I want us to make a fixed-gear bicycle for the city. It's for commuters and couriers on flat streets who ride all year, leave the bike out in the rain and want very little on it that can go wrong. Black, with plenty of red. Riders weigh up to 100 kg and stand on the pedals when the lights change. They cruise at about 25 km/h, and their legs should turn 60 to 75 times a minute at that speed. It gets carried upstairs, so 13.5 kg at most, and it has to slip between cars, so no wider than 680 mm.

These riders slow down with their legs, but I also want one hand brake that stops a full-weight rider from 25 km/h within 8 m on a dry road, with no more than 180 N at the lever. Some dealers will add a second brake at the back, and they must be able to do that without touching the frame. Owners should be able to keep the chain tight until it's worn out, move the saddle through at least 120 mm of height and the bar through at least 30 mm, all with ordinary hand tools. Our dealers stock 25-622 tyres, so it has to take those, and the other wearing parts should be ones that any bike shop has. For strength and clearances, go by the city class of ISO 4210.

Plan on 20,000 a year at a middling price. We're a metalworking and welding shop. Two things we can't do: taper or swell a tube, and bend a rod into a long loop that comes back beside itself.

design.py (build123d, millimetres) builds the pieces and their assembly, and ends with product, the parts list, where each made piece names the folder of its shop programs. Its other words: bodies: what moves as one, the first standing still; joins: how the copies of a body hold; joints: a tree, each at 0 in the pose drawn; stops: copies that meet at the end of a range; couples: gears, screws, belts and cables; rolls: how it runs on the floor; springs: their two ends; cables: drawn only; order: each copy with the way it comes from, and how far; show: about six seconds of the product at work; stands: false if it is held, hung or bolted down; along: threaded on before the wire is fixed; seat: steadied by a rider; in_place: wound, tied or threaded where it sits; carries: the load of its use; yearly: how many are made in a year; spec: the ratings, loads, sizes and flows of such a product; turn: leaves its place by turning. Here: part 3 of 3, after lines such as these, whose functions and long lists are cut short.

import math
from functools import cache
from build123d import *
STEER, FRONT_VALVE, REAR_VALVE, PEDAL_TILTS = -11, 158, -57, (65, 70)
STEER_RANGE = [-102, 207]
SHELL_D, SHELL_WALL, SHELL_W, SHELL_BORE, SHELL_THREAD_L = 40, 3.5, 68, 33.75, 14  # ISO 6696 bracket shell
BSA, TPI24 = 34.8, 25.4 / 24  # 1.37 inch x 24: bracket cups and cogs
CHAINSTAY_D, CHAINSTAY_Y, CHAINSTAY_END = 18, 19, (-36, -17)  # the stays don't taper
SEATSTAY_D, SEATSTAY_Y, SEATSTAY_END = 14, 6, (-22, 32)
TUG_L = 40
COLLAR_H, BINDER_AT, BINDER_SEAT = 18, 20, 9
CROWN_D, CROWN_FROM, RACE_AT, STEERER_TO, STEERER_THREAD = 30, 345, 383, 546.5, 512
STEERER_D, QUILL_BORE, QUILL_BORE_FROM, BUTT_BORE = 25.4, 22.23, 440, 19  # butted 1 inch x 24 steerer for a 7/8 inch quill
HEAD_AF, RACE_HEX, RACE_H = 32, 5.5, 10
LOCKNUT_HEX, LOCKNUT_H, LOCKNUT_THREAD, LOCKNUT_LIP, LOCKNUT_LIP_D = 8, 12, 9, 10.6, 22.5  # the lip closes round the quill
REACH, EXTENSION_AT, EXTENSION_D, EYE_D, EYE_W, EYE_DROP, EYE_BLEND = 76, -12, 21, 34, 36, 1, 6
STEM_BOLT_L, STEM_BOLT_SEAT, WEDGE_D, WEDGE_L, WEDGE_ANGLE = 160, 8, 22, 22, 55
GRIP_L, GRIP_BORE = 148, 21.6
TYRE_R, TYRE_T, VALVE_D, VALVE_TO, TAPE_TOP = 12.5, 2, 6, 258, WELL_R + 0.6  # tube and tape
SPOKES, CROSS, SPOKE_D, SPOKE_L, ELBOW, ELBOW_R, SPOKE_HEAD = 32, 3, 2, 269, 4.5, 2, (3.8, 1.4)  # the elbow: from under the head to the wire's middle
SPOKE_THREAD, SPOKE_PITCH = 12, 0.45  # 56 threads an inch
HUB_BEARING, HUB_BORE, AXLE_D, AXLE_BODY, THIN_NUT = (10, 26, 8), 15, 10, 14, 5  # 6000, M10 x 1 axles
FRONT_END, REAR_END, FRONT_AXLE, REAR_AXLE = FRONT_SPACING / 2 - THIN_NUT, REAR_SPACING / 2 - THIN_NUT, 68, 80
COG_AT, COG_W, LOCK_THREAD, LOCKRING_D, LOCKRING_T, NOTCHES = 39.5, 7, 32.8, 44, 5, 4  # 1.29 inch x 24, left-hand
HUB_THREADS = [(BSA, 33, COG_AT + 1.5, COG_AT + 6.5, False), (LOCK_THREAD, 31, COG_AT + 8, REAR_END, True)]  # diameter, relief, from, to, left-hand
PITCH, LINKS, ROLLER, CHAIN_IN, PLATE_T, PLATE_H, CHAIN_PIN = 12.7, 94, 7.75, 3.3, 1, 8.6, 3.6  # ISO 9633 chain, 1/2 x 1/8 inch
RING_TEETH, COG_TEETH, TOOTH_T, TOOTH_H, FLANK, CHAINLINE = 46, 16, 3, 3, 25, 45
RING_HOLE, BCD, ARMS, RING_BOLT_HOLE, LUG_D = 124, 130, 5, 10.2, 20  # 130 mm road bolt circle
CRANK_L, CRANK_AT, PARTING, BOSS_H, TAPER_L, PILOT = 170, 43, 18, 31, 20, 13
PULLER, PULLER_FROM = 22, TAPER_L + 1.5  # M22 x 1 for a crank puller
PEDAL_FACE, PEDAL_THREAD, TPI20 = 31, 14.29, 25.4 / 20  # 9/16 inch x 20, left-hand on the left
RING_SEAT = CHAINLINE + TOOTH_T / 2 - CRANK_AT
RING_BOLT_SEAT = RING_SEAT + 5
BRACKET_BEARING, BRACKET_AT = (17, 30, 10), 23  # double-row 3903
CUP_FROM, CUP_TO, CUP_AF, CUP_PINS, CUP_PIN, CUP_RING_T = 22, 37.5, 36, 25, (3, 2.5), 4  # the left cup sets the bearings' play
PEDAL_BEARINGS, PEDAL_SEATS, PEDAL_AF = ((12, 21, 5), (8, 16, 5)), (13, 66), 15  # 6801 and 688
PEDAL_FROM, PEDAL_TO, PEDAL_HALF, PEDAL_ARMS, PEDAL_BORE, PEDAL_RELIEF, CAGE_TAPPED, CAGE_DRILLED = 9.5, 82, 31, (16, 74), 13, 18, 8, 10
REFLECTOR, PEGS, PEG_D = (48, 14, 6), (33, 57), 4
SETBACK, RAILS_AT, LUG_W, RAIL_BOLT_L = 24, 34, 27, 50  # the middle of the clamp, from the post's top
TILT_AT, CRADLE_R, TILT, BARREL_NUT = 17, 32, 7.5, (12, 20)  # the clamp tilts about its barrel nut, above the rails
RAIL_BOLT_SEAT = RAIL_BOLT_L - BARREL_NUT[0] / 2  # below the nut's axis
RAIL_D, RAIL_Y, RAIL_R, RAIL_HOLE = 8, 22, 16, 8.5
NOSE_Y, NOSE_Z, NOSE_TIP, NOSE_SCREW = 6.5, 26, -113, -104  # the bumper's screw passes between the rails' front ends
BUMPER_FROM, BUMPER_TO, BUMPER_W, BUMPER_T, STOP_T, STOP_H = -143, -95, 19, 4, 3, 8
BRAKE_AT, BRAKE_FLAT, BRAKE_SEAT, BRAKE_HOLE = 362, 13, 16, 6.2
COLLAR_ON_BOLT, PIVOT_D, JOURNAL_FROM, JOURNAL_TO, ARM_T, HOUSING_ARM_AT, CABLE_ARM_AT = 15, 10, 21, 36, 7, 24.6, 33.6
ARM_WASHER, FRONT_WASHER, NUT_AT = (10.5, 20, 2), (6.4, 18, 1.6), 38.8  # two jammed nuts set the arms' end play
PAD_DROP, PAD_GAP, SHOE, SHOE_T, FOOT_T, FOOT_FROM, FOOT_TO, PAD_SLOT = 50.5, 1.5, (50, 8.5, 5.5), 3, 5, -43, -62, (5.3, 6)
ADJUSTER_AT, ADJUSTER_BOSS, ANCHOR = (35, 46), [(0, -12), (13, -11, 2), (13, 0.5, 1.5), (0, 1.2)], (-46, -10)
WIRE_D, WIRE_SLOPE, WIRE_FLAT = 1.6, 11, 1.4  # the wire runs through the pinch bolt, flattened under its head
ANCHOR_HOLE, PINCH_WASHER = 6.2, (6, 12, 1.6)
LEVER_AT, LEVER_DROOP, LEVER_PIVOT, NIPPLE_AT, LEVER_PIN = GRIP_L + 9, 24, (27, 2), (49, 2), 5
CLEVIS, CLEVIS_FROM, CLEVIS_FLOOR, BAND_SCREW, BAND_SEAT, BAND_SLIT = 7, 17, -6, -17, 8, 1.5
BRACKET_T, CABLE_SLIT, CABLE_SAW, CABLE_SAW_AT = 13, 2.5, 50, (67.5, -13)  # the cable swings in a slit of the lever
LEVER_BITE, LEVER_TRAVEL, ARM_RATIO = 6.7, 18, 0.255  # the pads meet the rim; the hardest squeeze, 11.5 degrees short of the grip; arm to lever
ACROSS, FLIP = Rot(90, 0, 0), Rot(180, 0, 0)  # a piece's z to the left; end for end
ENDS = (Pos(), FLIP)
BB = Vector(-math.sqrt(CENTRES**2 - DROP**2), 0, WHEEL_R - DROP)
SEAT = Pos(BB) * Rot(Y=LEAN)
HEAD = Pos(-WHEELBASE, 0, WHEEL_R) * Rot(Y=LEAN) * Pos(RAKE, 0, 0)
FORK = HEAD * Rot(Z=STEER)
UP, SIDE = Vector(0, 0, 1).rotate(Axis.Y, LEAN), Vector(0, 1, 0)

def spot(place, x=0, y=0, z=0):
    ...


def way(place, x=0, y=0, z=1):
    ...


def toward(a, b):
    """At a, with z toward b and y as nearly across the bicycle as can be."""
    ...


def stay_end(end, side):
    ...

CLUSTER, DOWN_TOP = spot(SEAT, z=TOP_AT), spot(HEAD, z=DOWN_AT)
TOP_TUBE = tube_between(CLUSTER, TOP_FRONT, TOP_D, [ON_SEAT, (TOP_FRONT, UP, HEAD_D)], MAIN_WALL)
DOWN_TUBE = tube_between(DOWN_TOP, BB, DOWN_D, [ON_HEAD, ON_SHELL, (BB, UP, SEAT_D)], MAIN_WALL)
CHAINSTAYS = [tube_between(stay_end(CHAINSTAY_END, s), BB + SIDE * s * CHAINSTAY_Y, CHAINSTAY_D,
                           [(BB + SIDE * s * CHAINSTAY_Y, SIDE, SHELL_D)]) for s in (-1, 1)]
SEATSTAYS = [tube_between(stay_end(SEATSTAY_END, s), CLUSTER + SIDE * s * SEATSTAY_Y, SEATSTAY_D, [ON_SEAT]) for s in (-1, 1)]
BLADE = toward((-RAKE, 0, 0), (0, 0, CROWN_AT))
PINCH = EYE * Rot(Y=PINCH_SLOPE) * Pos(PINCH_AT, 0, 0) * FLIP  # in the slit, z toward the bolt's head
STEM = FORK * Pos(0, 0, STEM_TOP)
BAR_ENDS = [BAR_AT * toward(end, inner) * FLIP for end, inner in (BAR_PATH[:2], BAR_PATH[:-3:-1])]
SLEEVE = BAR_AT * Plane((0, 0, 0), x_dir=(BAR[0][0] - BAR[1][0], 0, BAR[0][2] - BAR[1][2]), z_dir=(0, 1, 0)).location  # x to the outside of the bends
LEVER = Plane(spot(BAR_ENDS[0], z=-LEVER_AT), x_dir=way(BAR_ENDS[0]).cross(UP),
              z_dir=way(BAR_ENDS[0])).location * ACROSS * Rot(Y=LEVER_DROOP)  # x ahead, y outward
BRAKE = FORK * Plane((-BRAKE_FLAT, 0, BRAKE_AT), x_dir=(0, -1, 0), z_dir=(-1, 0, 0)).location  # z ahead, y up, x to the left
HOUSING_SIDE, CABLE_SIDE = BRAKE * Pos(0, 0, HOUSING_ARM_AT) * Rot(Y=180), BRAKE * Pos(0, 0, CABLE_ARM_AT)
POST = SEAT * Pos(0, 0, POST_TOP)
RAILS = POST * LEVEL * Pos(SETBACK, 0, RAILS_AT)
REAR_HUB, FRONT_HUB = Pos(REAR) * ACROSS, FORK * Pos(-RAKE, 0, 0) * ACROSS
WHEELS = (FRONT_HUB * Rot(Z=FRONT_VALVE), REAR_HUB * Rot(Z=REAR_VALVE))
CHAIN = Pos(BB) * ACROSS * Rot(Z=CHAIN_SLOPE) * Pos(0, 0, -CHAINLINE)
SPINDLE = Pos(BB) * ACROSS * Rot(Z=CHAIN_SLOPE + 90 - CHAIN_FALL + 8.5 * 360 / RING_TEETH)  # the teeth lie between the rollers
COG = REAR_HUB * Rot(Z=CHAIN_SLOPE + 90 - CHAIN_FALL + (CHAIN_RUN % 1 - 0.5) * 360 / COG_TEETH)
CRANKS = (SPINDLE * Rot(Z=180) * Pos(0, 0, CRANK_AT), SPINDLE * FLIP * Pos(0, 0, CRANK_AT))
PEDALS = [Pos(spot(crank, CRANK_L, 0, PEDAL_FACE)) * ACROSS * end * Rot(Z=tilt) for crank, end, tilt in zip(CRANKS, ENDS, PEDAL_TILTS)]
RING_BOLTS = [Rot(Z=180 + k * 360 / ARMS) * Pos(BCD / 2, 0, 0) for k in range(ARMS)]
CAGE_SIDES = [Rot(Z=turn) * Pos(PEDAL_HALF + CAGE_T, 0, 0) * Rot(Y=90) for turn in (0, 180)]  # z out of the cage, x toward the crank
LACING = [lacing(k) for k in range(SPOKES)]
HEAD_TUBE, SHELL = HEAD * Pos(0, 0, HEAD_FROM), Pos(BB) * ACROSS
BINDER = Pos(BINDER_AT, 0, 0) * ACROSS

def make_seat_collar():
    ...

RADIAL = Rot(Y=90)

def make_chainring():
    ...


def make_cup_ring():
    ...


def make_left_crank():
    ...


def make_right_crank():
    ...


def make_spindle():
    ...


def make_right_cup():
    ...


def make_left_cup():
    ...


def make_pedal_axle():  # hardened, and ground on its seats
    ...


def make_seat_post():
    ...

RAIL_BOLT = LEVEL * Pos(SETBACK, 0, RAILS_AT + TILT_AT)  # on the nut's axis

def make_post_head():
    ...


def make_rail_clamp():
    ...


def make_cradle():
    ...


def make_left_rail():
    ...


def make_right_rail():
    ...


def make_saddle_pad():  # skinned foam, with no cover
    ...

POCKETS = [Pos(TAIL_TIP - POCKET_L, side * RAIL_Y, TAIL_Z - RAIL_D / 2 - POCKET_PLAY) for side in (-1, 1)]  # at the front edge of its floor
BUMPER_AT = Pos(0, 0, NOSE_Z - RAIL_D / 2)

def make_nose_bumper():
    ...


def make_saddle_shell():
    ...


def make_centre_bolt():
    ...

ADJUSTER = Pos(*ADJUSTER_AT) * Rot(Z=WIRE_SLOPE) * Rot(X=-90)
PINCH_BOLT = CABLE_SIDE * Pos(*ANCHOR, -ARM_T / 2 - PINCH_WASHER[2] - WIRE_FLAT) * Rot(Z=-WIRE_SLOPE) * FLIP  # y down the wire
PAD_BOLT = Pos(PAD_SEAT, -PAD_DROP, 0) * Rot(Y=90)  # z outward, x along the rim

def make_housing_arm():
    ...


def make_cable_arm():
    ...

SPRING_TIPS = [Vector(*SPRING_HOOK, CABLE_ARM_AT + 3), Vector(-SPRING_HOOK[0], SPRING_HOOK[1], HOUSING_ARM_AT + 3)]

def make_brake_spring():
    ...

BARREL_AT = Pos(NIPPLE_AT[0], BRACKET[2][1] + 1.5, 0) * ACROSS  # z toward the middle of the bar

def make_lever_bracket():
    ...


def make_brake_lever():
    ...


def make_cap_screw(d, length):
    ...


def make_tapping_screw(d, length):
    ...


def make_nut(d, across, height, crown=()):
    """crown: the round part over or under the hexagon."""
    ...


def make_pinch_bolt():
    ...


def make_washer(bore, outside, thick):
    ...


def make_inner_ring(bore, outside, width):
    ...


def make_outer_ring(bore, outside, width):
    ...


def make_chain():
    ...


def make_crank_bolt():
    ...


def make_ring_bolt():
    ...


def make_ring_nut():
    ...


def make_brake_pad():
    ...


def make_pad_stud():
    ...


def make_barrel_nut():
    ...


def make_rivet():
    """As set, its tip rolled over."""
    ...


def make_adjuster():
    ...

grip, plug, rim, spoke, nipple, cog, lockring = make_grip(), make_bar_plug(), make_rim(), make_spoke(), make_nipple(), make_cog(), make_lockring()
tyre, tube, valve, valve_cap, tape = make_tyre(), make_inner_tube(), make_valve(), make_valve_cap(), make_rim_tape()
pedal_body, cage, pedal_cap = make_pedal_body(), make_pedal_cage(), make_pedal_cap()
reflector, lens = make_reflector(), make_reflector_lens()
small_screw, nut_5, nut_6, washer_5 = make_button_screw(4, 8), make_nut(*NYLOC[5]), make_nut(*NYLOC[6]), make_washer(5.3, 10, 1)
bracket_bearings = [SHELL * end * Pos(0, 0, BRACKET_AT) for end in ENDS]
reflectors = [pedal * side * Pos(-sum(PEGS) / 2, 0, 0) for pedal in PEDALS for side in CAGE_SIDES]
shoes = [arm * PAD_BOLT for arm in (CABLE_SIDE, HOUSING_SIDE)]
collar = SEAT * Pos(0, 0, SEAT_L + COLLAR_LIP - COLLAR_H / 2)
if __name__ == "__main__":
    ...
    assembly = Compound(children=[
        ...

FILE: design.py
        *[wheel * tyre for wheel in WHEELS],  # Tyre
        *[COG * end * Pos(0, 0, COG_AT) * cog for end in ENDS],  # Cog
        *[COG * end * Pos(0, 0, COG_AT + COG_W) * lockring for end in ENDS],  # Lockring
        CHAIN * make_chain(),  # Chain-1
        SPINDLE * make_spindle(),  # Spindle-1
        *[place * make_outer_ring(*BRACKET_BEARING) for place in bracket_bearings],  # Bracket bearing outer
        *[place * make_inner_ring(*BRACKET_BEARING) for place in bracket_bearings],  # Bracket bearing inner

        SHELL * make_left_cup(),  # Left cup-1
        SHELL * Pos(0, 0, SHELL_W / 2) * make_cup_ring(),  # Cup ring-1
        SHELL * FLIP * make_right_cup(),  # Right cup-1
        CRANKS[0] * make_left_crank(),  # Left crank-1
        CRANKS[1] * make_right_crank(),  # Right crank-1
        *[arm * Pos(0, 0, TAPER_L) * make_crank_bolt() for arm in CRANKS],  # Crank bolt
        *[arm * Pos(0, 0, TAPER_L + 2) * make_washer(12.6, PULLER - 1.2, 7.5) for arm in CRANKS],  # Dust ring
        CRANKS[1] * Pos(0, 0, RING_SEAT - TOOTH_T) * make_chainring(),  # Chainring-1
        *[CRANKS[1] * bolt * Pos(0, 0, RING_BOLT_SEAT) * make_ring_bolt() for bolt in RING_BOLTS],  # Ring bolt
        *[CRANKS[1] * bolt * Pos(0, 0, RING_SEAT - TOOTH_T) * FLIP * make_ring_nut() for bolt in RING_BOLTS],  # Ring nut
        PEDALS[0] * make_pedal_axle(),  # Left pedal axle-1
        PEDALS[1] * make_pedal_axle(),  # Right pedal axle-1
        *[pedal * pedal_body for pedal in PEDALS],  # Pedal body

        *[pedal * Pos(0, 0, PEDAL_SEATS[0]) * make_outer_ring(*PEDAL_BEARINGS[0]) for pedal in PEDALS],  # Pedal bearing outer
        *[pedal * Pos(0, 0, PEDAL_SEATS[0]) * make_inner_ring(*PEDAL_BEARINGS[0]) for pedal in PEDALS],  # Pedal bearing inner
        *[pedal * Pos(0, 0, PEDAL_SEATS[1]) * make_outer_ring(*PEDAL_BEARINGS[1]) for pedal in PEDALS],  # End bearing outer
        *[pedal * Pos(0, 0, PEDAL_SEATS[1]) * make_inner_ring(*PEDAL_BEARINGS[1]) for pedal in PEDALS],  # End bearing inner
        *[pedal * Pos(0, 0, PEDAL_SEATS[1] + PEDAL_BEARINGS[1][2]) * nut_6 for pedal in PEDALS],  # M6 nut
        *[pedal * Pos(0, 0, PEDAL_TO) * pedal_cap for pedal in PEDALS],  # Pedal cap
        *[pedal * cage for pedal in PEDALS],  # Pedal cage
        *[pedal * side * Pos(-z, 0, 0) * small_screw for pedal in PEDALS for side in CAGE_SIDES for z in PEDAL_ARMS],  # Button screw
        *[place * reflector for place in reflectors],  # Reflector
        *[place * lens for place in reflectors],  # Reflector lens
        collar * make_seat_collar(),  # Seat collar-1
        collar * BINDER * Pos(0, 0, BINDER_SEAT) * make_cap_screw(6, 20),  # Binder bolt-1
        POST * make_seat_post(),  # Seat post-1
        POST * make_post_head(),  # Post head-1
        RAILS * FLIP * make_cradle(),  # Cradle-1
        RAILS * make_rail_clamp(),  # Rail clamp-1

        POST * RAIL_BOLT * Pos(0, 0, -RAIL_BOLT_SEAT) * FLIP * make_cap_screw(8, RAIL_BOLT_L),  # Rail bolt-1
        POST * RAIL_BOLT * make_barrel_nut(),  # Rail nut-1
        RAILS * make_left_rail(),  # Left rail-1
        RAILS * make_right_rail(),  # Right rail-1
        RAILS * make_saddle_shell(),  # Saddle shell-1
        RAILS * make_saddle_pad(),  # Saddle-1
        RAILS * BUMPER_AT * make_nose_bumper(),  # Nose bumper-1
        RAILS * BUMPER_AT * Pos(NOSE_SCREW, 0, -BUMPER_T) * FLIP * make_tapping_screw(4.2, 22),  # Bumper screw-1
        BRAKE * make_centre_bolt(),  # Centre bolt-1
        BRAKE * Pos(0, 0, -2 * BRAKE_FLAT) * FLIP * nut_6,  # M6 nut-3
        BRAKE * make_brake_spring(),  # Brake spring-1
        HOUSING_SIDE * make_housing_arm(),  # Housing arm-1
        BRAKE * Pos(0, 0, HOUSING_ARM_AT + ARM_T / 2) * make_washer(*ARM_WASHER),  # Arm washer-1
        CABLE_SIDE * make_cable_arm(),  # Cable arm-1
        BRAKE * Pos(0, 0, NUT_AT - FRONT_WASHER[2]) * make_washer(*FRONT_WASHER),  # Front washer-1
        BRAKE * Pos(0, 0, NUT_AT) * make_nut(6, 10, 3),  # Pivot nut-1
        BRAKE * Pos(0, 0, NUT_AT + 3) * make_nut(6, 10, 4.8, [(6, 4.8), (9.5, 4.8), (9.5, 12, 4.7), (0, 12), (0, 7.2), (6, 7.2)]),  # Dome nut-1
        *[shoe * make_brake_pad() for shoe in shoes],  # Brake pad
        *[shoe * make_pad_stud() for shoe in shoes],  # Pad stud
        *[shoe * Pos(0, 0, FOOT_T) * washer_5 for shoe in shoes],  # M5 washer
        *[shoe * Pos(0, 0, FOOT_T + 1) * nut_5 for shoe in shoes],  # Pad nut
        PINCH_BOLT * make_pinch_bolt(),  # Pinch bolt-1
        PINCH_BOLT * Pos(0, 0, -WIRE_FLAT) * FLIP * make_washer(*PINCH_WASHER),  # Pinch washer-1
        CABLE_SIDE * Pos(*ANCHOR, ARM_T / 2) * nut_6,  # M6 nut-4
        *[place * make_adjuster() for place in (HOUSING_SIDE * ADJUSTER, LEVER * BARREL_AT)],  # Adjuster
        LEVER * make_lever_bracket(),  # Lever bracket-1
        LEVER * Pos(BAND_SCREW, 0, BAND_SEAT) * make_cap_screw(5, 16),  # Lever bolt-1
        LEVER * Pos(*LEVER_PIVOT, BRACKET_T / 2) * make_rivet(),  # Lever rivet-1
        LEVER * make_brake_lever(),  # Brake lever-1
    ])


def made(names, material, finish, **more):
    return {name: {"folder": name.lower().replace(" ", "_"), "material": material, "finish": finish, **more} for name in names.split(", ")}


def thread(male, d, pitch, start, end, place=Pos()):
    return {"male": male, "d": d, "pitch": pitch, "from": spot(place, z=start), "to": spot(place, z=end)}


def bought(what, material, finish, grams, *threads, **more):
    return {"bought": what, "material": material, "finish": finish, "grams": grams, **({"threads": threads} if threads else {}), **more}


def each(name, *numbers):
    return [f"{name}-{n}" for n in numbers]


def put(copies, place=Pos(), travel=60, **more):
    """Comes in down the z of a place."""
    return {"put": [copies] if isinstance(copies, str) else copies, "from": way(place), "travel": travel, **more}


def hinge(name, on, place, **more):
    return {"name": name, "type": "hinge", "on": on, "moves": name, "at": place.position, "axis": way(place), **more}


def slide(name, on, place, **more):
    return hinge(name, on, place, type="slide", **more)


def bearing(name, n):
    return [f"{name} bearing outer-{n}", f"{name} bearing inner-{n}"]


def wheel_steps(n, hub, axle):
    place, ends = WHEELS[n - 1], (2 * n - 1, 2 * n)
    steps = [{"put": [hub]}, put(bearing("Hub", ends[0]), place), put(axle, place * FLIP, 170), put(bearing("Hub", ends[1]), place * FLIP)]
    steps += [put(f"Spacer nut-{k}", place * end) for k, end in zip(ends, ENDS)] + [put(f"Rim-{n}", place)]
    steps += [{"put": [f"Rim sleeve-{n}"], "along": f"Rim-{n}"}]  # into both ends of the hollow, while the hoop is sprung open
    for k, (_, _, nipple) in enumerate(LACING, SPOKES * (n - 1) + 1):
        steps += [{"put": [f"Spoke-{k}"], "in_place": "threaded"}, put(f"Nipple-{k}", place * nipple)]
    steps += [{"put": [f"Rim tape-{n}"], "in_place": "wound"}, put(f"Valve-{n}", place * RADIAL, 70),
              put(f"Valve cap-{n}", place * RADIAL * FLIP, 10)]
    return steps + [{"put": [f"{part}-{n}"], "in_place": "opened"} for part in ("Inner tube", "Tyre")]  # levered over the rim


def pedal_steps(n, axle):
    place = PEDALS[n - 1]
    steps = [{"put": [f"Pedal body-{n}"]}, put(bearing("Pedal", n), place * FLIP), put(bearing("End", n), place), put(axle, place * FLIP, 100)]
    steps += [put(f"{part}-{n}", place, 100) for part in ("M6 nut", "Pedal cap", "Pedal cage")]
    for k, side in enumerate(CAGE_SIDES, 2 * n - 1):
        steps += [put(each("Button screw", 2 * k + 1, 2 * k + 2), place * side), put([f"Reflector-{k}", f"Reflector lens-{k}"], place * side)]
    return steps


def wheel_body(n, hub):
    laced = range(SPOKES * (n - 1) + 1, SPOKES * n + 1)
    return [hub, *each("Hub bearing outer", 2 * n - 1, 2 * n), *each("Spoke", *laced), *each("Nipple", *laced),
            *(f"{part}-{n}" for part in ("Rim", "Rim sleeve", "Rim tape", "Inner tube", "Valve", "Valve cap", "Tyre"))]


def pedal_body_copies(n):
    return [*(f"{part}-{n}" for part in ("Pedal body", "Pedal bearing outer", "End bearing outer", "Pedal cap", "Pedal cage")),
            *each("Button screw", *range(4 * n - 1, 4 * n + 3)),
            *each("Reflector", 2 * n - 1, 2 * n), *each("Reflector lens", 2 * n - 1, 2 * n)]


TUBE_STEEL, CRMO, ALLOY = "structural steel S355", "alloy steel 42CrMo4", "aluminium 6061-T6"  # 42CrMo4 as sold is 30 HRC
BLACK, RED, WINE, BRIGHT = "black paint", "#d81e32", "#b5122f anodised", "polished aluminium"
WELDS = [("Seat tube-1", "Bracket shell-1"), ("Down tube-1", "Bracket shell-1"), ("Down tube-1", "Seat tube-1"), ("Top tube-1", "Seat tube-1"),
         ("Top tube-1", "Head tube-1"), ("Down tube-1", "Head tube-1"), ("Gusset-1", "Down tube-1"), ("Gusset-1", "Head tube-1"),
         ("Left blade-1", "Steerer-1"), ("Right blade-1", "Steerer-1"), ("Fork end-1", "Left blade-1"), ("Fork end-2", "Right blade-1")]
for n, seatstay in enumerate(("Left seatstay-1", "Right seatstay-1"), 1):
    WELDS += [(f"Chainstay-{n}", other) for other in ("Bracket shell-1", f"Dropout-{n}", "Chainstay bridge-1")]
    WELDS += [(seatstay, other) for other in ("Seat tube-1", f"Dropout-{n}", "Seatstay bridge-1")]
    WELDS += [(f"Guide boss-{n}", "Top tube-1"), *((f"Stay cap-{k}", f"Chainstay-{n}") for k in (2 * n - 1, 2 * n))]
PRESSED = [("Crown race-1", "Steerer-1"), ("Head bearing inner-2", "Top race-1"), ("Bracket bearing outer-2", "Right cup-1"),
           ("Post head-1", "Seat post-1")]
for n, side, wheel in ((1, "Left", "Front"), (2, "Right", "Rear")):
    PRESSED += [(f"Head cup-{n}", "Head tube-1"), (f"Head bearing outer-{n}", f"Head cup-{n}"), (f"Grip-{n}", "Handlebar-1"),
                (f"Bar plug-{n}", "Handlebar-1"), (f"Dust ring-{n}", f"Crank bolt-{n}"), (f"Bracket bearing inner-{n}", "Spindle-1"),
                (f"Pedal bearing outer-{n}", f"Pedal body-{n}"), (f"End bearing outer-{n}", f"Pedal body-{n}"), (f"Pedal cap-{n}", f"Pedal body-{n}"),
                (f"Pedal bearing inner-{n}", f"{side} pedal axle-1"), (f"{side} crank-1", "Spindle-1"),
                *((f"Hub bearing outer-{k}", f"{wheel} hub-1") for k in (2 * n - 1, 2 * n))]
SNAPPED = [(f"Reflector-{k}", f"Pedal cage-{(k + 1) // 2}") for k in range(1, 5)]
CLAMPED = [("Seat collar-1", "Seat tube-1"), ("Lever bracket-1", "Handlebar-1"),
           *((half, other) for half in each("Bar sleeve", 1, 2) for other in ("Stem-1", "Handlebar-1"))]
GLUED = [("Saddle-1", "Saddle shell-1"), *((f"{part}-{n}", f"Rim-{n}") for part in ("Rim sleeve", "Rim tape") for n in (1, 2)),
         *((f"Valve-{n}", f"Inner tube-{n}") for n in (1, 2))]  # the valves are vulcanised in
LEFT, RIGHT, BACK = ACROSS, ACROSS * FLIP, Rot(Y=90)
SLEEVE_PATH = [way(SLEEVE, z=EYE_W + 1), way(SLEEVE, 40, 0, 0)]
ADJUSTERS = LEVER * BARREL_AT, HOUSING_SIDE * ADJUSTER
HOUSING = [["bar", spot(ADJUSTERS[0], z=9), way(ADJUSTERS[0])], ["steering", spot(FORK, -88, -15, 535), way(FORK, 0.5, 0.4, -1)],
           ["housing arm", spot(ADJUSTERS[1], z=9), -way(ADJUSTERS[1])]]
WIRE = [["lever", spot(LEVER, *NIPPLE_AT), way(ADJUSTERS[0])], *HOUSING,
        *(["cable arm", spot(PINCH_BOLT, 0, y, -WIRE_FLAT / 2), way(PINCH_BOLT, 0, 1, 0)] for y in (-6, 20))]
STANDARD = {"Button screw": "ISO7380 M4x8 thread lock", "Stem bolt": f"ISO4762 M8x{STEM_BOLT_L}", "Bar bolt": "ISO4762 M6x25 thread lock",
            "Binder bolt": "ISO4762 M6x20 thread lock", "Rail bolt": f"ISO4762 M8x{RAIL_BOLT_L} thread lock", "Spacer nut": "ISO4035 M10x1",
            "M6 nut": "ISO7040 M6", "Pad nut": "ISO7040 M5", "Pivot nut": "ISO4035 M6", "Dome nut": "DIN1587 M6", "Arm washer": "ISO7089 M10",
            "M5 washer": "ISO7089 M5", "Bumper screw": "TAPPING 4.2x22", "Lever bolt": "ISO4762 M5x16 thread lock"}

product = {
    "name": "Fixed-gear city bicycle",
    "yearly": 20000,
    "pieces": {
        **made("Seat tube, Down tube, Top tube, Head tube, Gusset, Chainstay, Left seatstay, Right seatstay", TUBE_STEEL, BLACK),
        **made("Seatstay bridge, Chainstay bridge, Dropout, Stay cap, Guide boss, Left blade, Right blade, Fork end", TUBE_STEEL, BLACK),
        **made("Steerer", TUBE_STEEL, BLACK, threads=[thread(True, STEERER_D, TPI24, STEERER_THREAD, STEERER_TO)]),
        **made("Bracket shell", TUBE_STEEL, BLACK,
               threads=[thread(False, BSA, TPI24, SHELL_W / 2 - SHELL_THREAD_L, SHELL_W / 2, end) for end in ENDS]),
        **made("Guide clip", "stainless steel 304", "stainless steel"),
        **made("Seat collar, Housing arm, Cable arm", ALLOY, BLACK),
        **made("Head cup, Crown race, Stem, Handlebar, Bar sleeve, Lever bracket, Brake lever", ALLOY, BRIGHT),
        **made("Front hub, Pedal body, Seat post, Post head, Cradle, Rail clamp", ALLOY, BRIGHT),
        **made("Top race", ALLOY, BRIGHT, threads=[thread(False, STEERER_D, TPI24, -6.5, RACE_H)]),
        **made("Head locknut", ALLOY, BRIGHT, threads=[thread(False, STEERER_D, TPI24, 0, LOCKNUT_THREAD)]),
        **made("Head washer", "steel DC01", "zinc steel"),
        **made("Wedge", "mild steel S235", "zinc steel"),
        **made("Grip", "rubber EPDM", "#f5352f rubber"),
        **made("Bar plug", "TPE", "dark grey plastic"),
        **made("Rim", ALLOY, f"{RED} anodised"),
        **made("Rim sleeve", ALLOY, "aluminium"),
        **made("Spoke", "stainless steel 304", f"{RED} paint", flexible=True,  # hard-drawn wire
               threads=[thread(True, SPOKE_D, SPOKE_PITCH, SPOKE_L - SPOKE_THREAD, SPOKE_L)]),
        **made("Rear hub", ALLOY, BRIGHT, threads=[thread(True, d, TPI24, a, b, end) for end in ENDS for d, _, a, b, _ in HUB_THREADS]),
        **made("Front axle", CRMO, "zinc steel", threads=[thread(True, AXLE_D, 1, FRONT_END - 1, FRONT_AXLE, end) for end in ENDS]),
        **made("Rear axle", CRMO, "zinc steel", threads=[thread(True, AXLE_D, 1, REAR_END - 1, REAR_AXLE, end) for end in ENDS]),
        **made("Cog", "case-hardening steel 16MnCr5", "zinc steel", threads=[thread(False, BSA, TPI24, 0, COG_W)]),
        **made("Lockring", "steel C45", "zinc steel", threads=[thread(False, LOCK_THREAD, TPI24, 0, LOCKRING_T)]),
        **made("Spindle, Centre bolt", CRMO, "zinc steel"),
        **made("Left cup", ALLOY, "black anodised", threads=[thread(True, BSA, TPI24, CUP_FROM, CUP_TO)]),
        **made("Right cup", ALLOY, "black anodised", threads=[thread(True, BSA, TPI24, CUP_FROM, 32)]),
        **made("Cup ring", "steel C45", "blackened steel", threads=[thread(False, BSA, TPI24, 0, CUP_RING_T)]),
        **made("Left crank, Right crank", ALLOY, WINE, threads=[thread(False, PEDAL_THREAD, TPI20, 14, PEDAL_FACE, Pos(CRANK_L, 0, 0))]),
        **made("Left pedal axle, Right pedal axle", CRMO, "blackened steel", threads=[thread(True, PEDAL_THREAD, TPI20, -12, -2)]),
        **made("Left rail, Right rail", CRMO, "chrome"),
        **made("Chainring", "aluminium 7075-T6", WINE),
        **made("Pedal cage", "aluminium 5052-H32", BRIGHT),
        **made("Pedal cap", "TPE", "black plastic"),
        **made("Saddle shell", "PA6-GF30", "black plastic"),
        **made("Nose bumper", "PA6-GF30", "light grey plastic"),
        **made("Saddle", "foam", "#fa2a24 plastic"),
        **made("Brake spring", "stainless spring steel 301", "stainless steel", flexible=True),
        **{name: {"bought": size, "finish": "zinc steel"} for name, size in STANDARD.items()},
        **{f"{name} bearing {part}": {"bought": f"BEARING {size}"}  # all with rubber seals
           for name, size in (("Hub", 6000), ("Pedal", 6801), ("End", 688)) for part in ("outer", "inner")},
        **{f"Bracket bearing {part}": bought("sealed double-row ball bearing 3903, 17 x 30 x 10", "bearing steel", "steel", 13)
           for part in ("outer", "inner")},
        "Front washer": bought("large or penny washer ISO7093 M6, 18 x 1.6, zinc steel", "mild steel", "blackened steel", 3),
        "Rail nut": bought("seat clamp barrel nut M8, 12 x 20, class 8", "steel", "zinc steel", 14, thread(False, 8, 1.25, -6, 6)),
        "Lever rivet": bought("pivot rivet 5 x 16, semi-tubular, as set", "steel", "zinc steel", 3, set=True),
        **{f"Head bearing {part}": bought("sealed ball bearing 6806, 30 x 42 x 7", "bearing steel", "steel", 12) for part in ("outer", "inner")},
        "Tension screw": bought(f"track-end adjuster screw M3 x {TUG_L}, full thread, thread lock", "stainless steel", "stainless steel", 2,
                                thread(True, 3, 0.5, 0, -TUG_L)),
        "Axle nut": bought("serrated flange nut M10 x 1", "steel", "chrome", 13, thread(False, AXLE_D, 1, 0, 10)),
        "Nipple": bought("spoke nipple, 14 gauge x 16", "brass", "nickel", 1, thread(False, SPOKE_D, SPOKE_PITCH, -9, 2.8)),
        "Tyre": bought("wire-bead tyre 25-622, 7 bar", "rubber", "#38383c rubber", 310),
        "Inner tube": bought("inner tube 25-622", "butyl rubber", "black rubber", 95),
        "Valve": bought("Presta valve 60 mm, vulcanised into the tube", "brass", "nickel", 9, thread(True, 5, 0.7, VALVE_TO - 6, VALVE_TO)),
        "Valve cap": bought("Presta valve cap", "PP", "black plastic", 1, thread(False, 5, 0.7, VALVE_TO - 6, VALVE_TO)),
        "Rim tape": bought("self-adhesive cloth rim tape, 18 wide", "fabric", "white fabric", 15),
        "Chain": bought(f"bicycle roller chain 1/2 x 1/8 inch, {LINKS} links", "steel", "blackened steel", 330),
        "Crank bolt": bought("crank bolt M8 x 1 x 15, thread lock, with dust ring", "steel", "zinc steel", 14, thread(True, 8, 1, 0, -15)),
        "Dust ring": bought("crank bolt M8 x 1 x 15, thread lock, with dust ring", "rubber EPDM", "black rubber", 2),
        "Ring bolt": bought("chainring bolt M8 x 0.75 x 7, thread lock", "steel", "chrome", 3, thread(True, 8, 0.75, 0, -7)),
        "Ring nut": bought("chainring sleeve nut M8 x 0.75", "steel", "chrome", 2, thread(False, 8, 0.75, -7, 1.2)),
        "Reflector": bought("pedal reflector, ISO 6742-2", "PP", "black plastic", 3),
        "Reflector lens": bought("pedal reflector, ISO 6742-2", "acrylic", "#e08a1e plastic", 1),
        "Brake pad": bought("rim brake shoe 50 mm with M5 stud", "rubber", "black rubber", 10),
        "Pad stud": bought("rim brake shoe 50 mm with M5 stud", "steel", "zinc steel", 2, thread(True, 5, 0.8, 1, FOOT_T + 8)),
        "Pinch bolt": bought("cable anchor bolt M6 x 18, cross-drilled, with washer", "steel", "zinc steel", 6, thread(True, 6, 1, -6, -18)),
        "Pinch washer": bought("cable anchor bolt M6 x 18, cross-drilled, with washer", "steel", "zinc steel", 1),
        "Adjuster": bought("brake cable adjuster M6 with lock ring", "brass", "nickel", 5, thread(True, 6, 1, 0, -10)),
    },

    "bodies": {
        "frame": ["Bracket shell-1"],
        "steering": [*(f"{name}-1" for name in ("Steerer", "Left blade", "Right blade", "Crown race", "Top race", "Head washer", "Head locknut",
                                                "Front axle", "Centre bolt", "Brake spring", "Arm washer", "Front washer", "Pivot nut", "Dome nut")),
                     "M6 nut-3",
                     *(f"{name}-{n}" for name in ("Fork end", "Head bearing inner", "Hub bearing inner", "Spacer nut", "Axle nut") for n in (1, 2))],
        "bar": [*(f"{name}-1" for name in ("Stem", "Wedge", "Stem bolt", "Bar bolt", "Handlebar", "Lever bracket", "Lever bolt", "Lever rivet")),
                "Adjuster-2", *(f"{name}-{n}" for name in ("Bar sleeve", "Grip", "Bar plug") for n in (1, 2))],
        "post": ["Seat post-1", "Post head-1"],
        "lift": ["Rail nut-1"],
        "rail bolt": ["Rail bolt-1"],
        "tilt": ["Cradle-1", "Rail clamp-1"],
        "saddle": ["Left rail-1", "Right rail-1", "Saddle shell-1", "Saddle-1", "Nose bumper-1", "Bumper screw-1"],
        "front wheel": wheel_body(1, "Front hub-1"),
        "rear wheel": [*wheel_body(2, "Rear hub-1"), *each("Cog", 1, 2), *each("Lockring", 1, 2)],
        "cranks": [*(f"{name}-1" for name in ("Spindle", "Left crank", "Right crank", "Chainring", "Left pedal axle", "Right pedal axle")),
                   *(f"{name}-{n}" for name in ("Bracket bearing inner", "Crank bolt", "Dust ring", "Pedal bearing inner", "End bearing inner",
                                                "M6 nut") for n in (1, 2)),
                   *(f"{name}-{n + 1}" for name in ("Ring bolt", "Ring nut") for n in range(ARMS))],
        "left pedal": pedal_body_copies(1),
        "right pedal": pedal_body_copies(2),
        "lever": ["Brake lever-1"],
        "cable arm": ["Cable arm-1", "Brake pad-1", "Pad stud-1", "Pad nut-1", "M5 washer-1", "Pinch bolt-1", "Pinch washer-1", "M6 nut-4"],
        "housing arm": ["Housing arm-1", "Brake pad-2", "Pad stud-2", "Pad nut-2", "M5 washer-2", "Adjuster-1"],
    },
    "joins": [[*pair, word] for word, pairs in (("weld", WELDS), ("press", PRESSED), ("snap", SNAPPED), ("clamp", CLAMPED), ("glue", GLUED),
                                                ("stake", [("Lever rivet-1", "Lever bracket-1")])) for pair in pairs],  # the welds are TIG

    "joints": [
        hinge("steering", "frame", HEAD, range=STEER_RANGE, holds_by="hand"),
        hinge("front wheel", "steering", FRONT_HUB),
        hinge("rear wheel", "frame", REAR_HUB),  # its axle also slides 6 forward and 13 back in the dropouts to set the chain
        hinge("cranks", "frame", SHELL),
        hinge("left pedal", "cranks", PEDALS[0]),
        hinge("right pedal", "cranks", PEDALS[1]),
        hinge("lever", "bar", LEVER * Pos(*LEVER_PIVOT), range=[0, LEVER_TRAVEL], holds_by="hand"),
        # The rim stops the arms; from there the lever moves on only by the give of wire, housing, arms and pads
        hinge("cable arm", "steering", CABLE_SIDE * FLIP, range=[0, ARM_RATIO * LEVER_BITE]),
        hinge("housing arm", "steering", HOUSING_SIDE * FLIP, range=[0, ARM_RATIO * LEVER_BITE]),
        slide("bar", "steering", STEM, range=[-7, 95], comes_out=True, holds_by=["Wedge-1", "Steerer-1"]),  # its mark shows at 27
        slide("post", "frame", POST, range=[-83, 140], comes_out=True, holds_by=["Seat tube-1", "Seat post-1"]),  # its mark shows at 66
        # With its bolt backed off, the clamp lifts out of the teeth and tilts
        slide("lift", "post", POST * RAIL_BOLT, range=[0, 1.25], after={"rail bolt": 360}, holds_by=["Rail bolt-1", "Post head-1"]),
        hinge("rail bolt", "lift", POST * RAIL_BOLT * FLIP, type="screw", pitch=1.25, range=[0, 360]),
        hinge("tilt", "lift", POST * RAIL_BOLT * ACROSS, range=[-TILT, TILT], after={"rail bolt": 360, "lift": 1.25},
              holds_by=["Post head-1", "Cradle-1"]),
        slide("saddle", "tilt", RAILS * BACK, range=[0, 17.5], holds_by=["Rail clamp-1", "Left rail-1"]),
    ],
    "stops": [*({"joint": "steering", "at": at, "between": ["Housing arm-1", "Down tube-1"]} for at in STEER_RANGE),
              {"joint": "lever", "at": 0, "between": ["Brake lever-1", "Lever bracket-1"]},
              {"joint": "lever", "at": LEVER_TRAVEL, "between": ["Brake pad-1", "Rim-1"]}],
    "couples": [{"follows": "rear wheel", "drive": "cranks", "ratio": RING_TEETH / COG_TEETH, "between": ["Cog-2", "Chainring-1"], "belt": "Chain-1"},
                *({"follows": arm, "drive": "lever", "ratio": ARM_RATIO, "cable": True} for arm in ("cable arm", "housing arm"))],
    "springs": [{"copy": "Brake spring-1", "from": ["cable arm", spot(BRAKE, *SPRING_TIPS[0])],
                 "to": ["housing arm", spot(BRAKE, *SPRING_TIPS[1])]}],
    "cables": [{"d": 5, "finish": "#e6e6e6 plastic", "through": HOUSING}, {"d": WIRE_D, "finish": "stainless steel", "through": WIRE}],
    "rolls": {"along": [-1, 0, 0], "wheels": [["front wheel", "Tyre-1"], ["rear wheel", "Tyre-2"]], "driven_by": "rear wheel"},
    "stands": False,  # it has no stand: the rider holds it, or it leans
    "seat": "Saddle-1",
    "carries": [{"on": ["Saddle-1"], "newtons": 1000}],
    "spec": {
        "use": "bicycle, outdoor", "grams": 11975,
        "loads": [{"on": "Pedal body-2", "newtons": 1000, "way": [0, 0, -1], "at": spot(PEDALS[1], z=sum(PEGS) / 2)},
                  {"on": "Grip-2", "newtons": 400, "way": [0, 0, -1], "at": spot(BAR_ENDS[1], z=-GRIP_L / 2)}, {"joint": "lever", "newtons": 180},
                  {"on": "Front axle-1", "newtons": 570, "way": [1, 0, 0], "at": FRONT_HUB.position}],  # hard braking
        "work": [{"drive": "lever", "by": "hand", "out": "cable arm", "travel": ARM_RATIO * LEVER_BITE, "newtons": 20000}],  # 400 N at the pad
    },
    "order": [
        {"put": ["Bracket shell-1"]},
        put("Seat tube-1", SEAT), put("Down tube-1", DOWN_TUBE["place"] * FLIP), put("Top tube-1", TOP_TUBE["place"]),
        put("Head tube-1", HEAD * Rot(Y=-90)), put("Gusset-1", HEAD * Rot(Y=180)),
        put(each("Guide boss", 1, 2), FLIP),
        put("Chainstay-1", CHAINSTAYS[0]["place"] * FLIP), put("Chainstay-2", CHAINSTAYS[1]["place"] * FLIP),
        put("Left seatstay-1", SEATSTAYS[0]["place"] * FLIP), put("Right seatstay-1", SEATSTAYS[1]["place"] * FLIP), put(each("Dropout", 1, 2), BACK),
        put(each("Stay cap", 1, 2, 3, 4), BACK),
        put("Chainstay bridge-1", toward(BB, stay_end(CHAINSTAY_END, 0)), 150),
        put("Seatstay bridge-1", toward(CLUSTER, stay_end(SEATSTAY_END, 0)), 150),
        put(each("Tension screw", 1, 2), BACK * FLIP), put(each("Guide clip", 1, 2), FLIP), put(each("Button screw", 1, 2), FLIP),
        put("Head cup-1", HEAD * FLIP), put("Head cup-2", HEAD),
        {"group": "fork", "steps": [{"put": ["Steerer-1"]}, put("Left blade-1", FORK * LEFT), put("Right blade-1", FORK * RIGHT),
                                    put(each("Fork end", 1, 2), FORK * BLADE * FLIP),
                                    put("Crown race-1", FORK, 180)]},
        put(bearing("Head", 1), HEAD * FLIP), put(bearing("Head", 2), HEAD), put("@fork", HEAD * FLIP, 220), put("Top race-1", HEAD),
        put("Head washer-1", HEAD), put("Head locknut-1", HEAD),
        {"group": "bracket", "steps": [{"put": ["Spindle-1"]}, put(bearing("Bracket", 1), LEFT), put(bearing("Bracket", 2), RIGHT),
                                       put("Right cup-1", RIGHT)]},
        put("@bracket", RIGHT, 120), put("Left cup-1", LEFT), put("Cup ring-1", LEFT),
        {"group": "chainset", "steps": [{"put": ["Right crank-1"]}, put("Chainring-1", LEFT), put(each("Ring nut", *range(1, ARMS + 1)), LEFT),
                                        put(each("Ring bolt", *range(1, ARMS + 1)), RIGHT)]},
        put("@chainset", RIGHT), put("Left crank-1", LEFT), put(["Crank bolt-1", "Dust ring-1"], LEFT), put(["Crank bolt-2", "Dust ring-2"], RIGHT),
        {"group": "rear wheel", "steps": [*wheel_steps(2, "Rear hub-1", "Rear axle-1"), put("Cog-1", LEFT), put("Lockring-1", LEFT),
                                          put("Cog-2", RIGHT), put("Lockring-2", RIGHT)]},
        put("@rear wheel", BACK, 400), {"put": ["Chain-1"], "in_place": "threaded"}, put("Axle nut-3", LEFT), put("Axle nut-4", RIGHT),
        {"group": "front wheel", "steps": wheel_steps(1, "Front hub-1", "Front axle-1")},
        put("@front wheel", FORK * BLADE * FLIP, 400), put("Axle nut-1", FRONT_HUB), put("Axle nut-2", FRONT_HUB * FLIP),
        {"group": "lever", "steps": [{"put": ["Lever bracket-1"]}, put("Brake lever-1", LEVER * RIGHT), put("Lever rivet-1", LEVER),
                                     put("Adjuster-2", ADJUSTERS[0])]},
        # Both halves of the sleeve slide into the eye on the outside of the bend; the first is then turned half round
        {"group": "bar", "steps": [{"put": ["Handlebar-1"]}, {"put": ["Stem-1"], "along": "Handlebar-1"},
                                   {"put": ["Bar sleeve-1"], "path": SLEEVE_PATH, "turn": {"at": SLEEVE.position, "axis": way(SLEEVE), "angle": 180}},
                                   {"put": ["Bar sleeve-2"], "path": SLEEVE_PATH},
                                   put("Bar bolt-1", STEM * PINCH), put("Stem bolt-1", STEM, 180), put("Wedge-1", STEM * FLIP)]},
        put("@bar", STEM, 120), put("@lever", BAR_ENDS[0], 180), put("Lever bolt-1", LEVER),
        *(put(f"{name}-{n}", end, 160) for name in ("Grip", "Bar plug") for n, end in enumerate(BAR_ENDS, 1)),
        {"group": "caliper", "steps": [
            {"put": ["Centre bolt-1"]}, put("Brake spring-1", FORK),
            *(put(f"{name}-1", BRAKE) for name in ("Housing arm", "Arm washer", "Cable arm", "Front washer", "Pivot nut", "Dome nut")),
            *(step for n, arm in enumerate((CABLE_SIDE, HOUSING_SIDE), 1) for step in (
                put([f"Brake pad-{n}", f"Pad stud-{n}"], arm * PAD_BOLT * FLIP, 16), put(f"M5 washer-{n}", arm * PAD_BOLT),
                put(f"Pad nut-{n}", arm * PAD_BOLT))),
            put("Adjuster-1", ADJUSTERS[1]), put(["Pinch bolt-1", "Pinch washer-1"], BRAKE * FLIP), put("M6 nut-4", BRAKE)]},
        put("@caliper", BRAKE, 45), put("M6 nut-3", BRAKE * FLIP, 15),
        # The rails hook into the pockets and swing up under the nose
        {"group": "saddle", "steps": [{"put": ["Saddle shell-1"]},
                                      {"put": ["Left rail-1", "Right rail-1"], "turn": {"at": spot(RAILS * POCKETS[0]), "axis": SIDE, "angle": -6},
                                       "path": [way(Rot(Y=-6), -20, 0, 0), [0, 0, -60]]},
                                      put("Nose bumper-1", FLIP), put("Bumper screw-1", FLIP), put("Saddle-1")]},
        {"group": "post", "steps": [{"put": ["Seat post-1"]}, put("Post head-1", POST), put("Cradle-1")]},
        put("Seat collar-1", SEAT), put("@post", SEAT, 170), put("Binder bolt-1", LEFT),
        put("@saddle"), {"put": ["Rail clamp-1"], "path": [[0, 0, RAIL_D / 2], [0, -90, 0]]}, put("Rail nut-1", LEFT, 90), put("Rail bolt-1", FLIP),
        {"group": "left pedal", "steps": pedal_steps(1, "Left pedal axle-1")}, put("@left pedal", PEDALS[0]),
        {"group": "right pedal", "steps": pedal_steps(2, "Right pedal axle-1")}, put("@right pedal", PEDALS[1]),
    ],
    "show": [{"move": {"steering": -STEER}, "seconds": 0.6},
             {"move": {"cranks": 360, "left pedal": -360, "right pedal": 360}, "seconds": 3, "steady": True},
             {"move": {"lever": LEVER_BITE}, "seconds": 0.5}, {"move": {"lever": 0}, "seconds": 0.5},
             {"move": {"steering": 45}, "seconds": 0.8}, {"move": {"steering": 0}, "seconds": 0.8}],
}
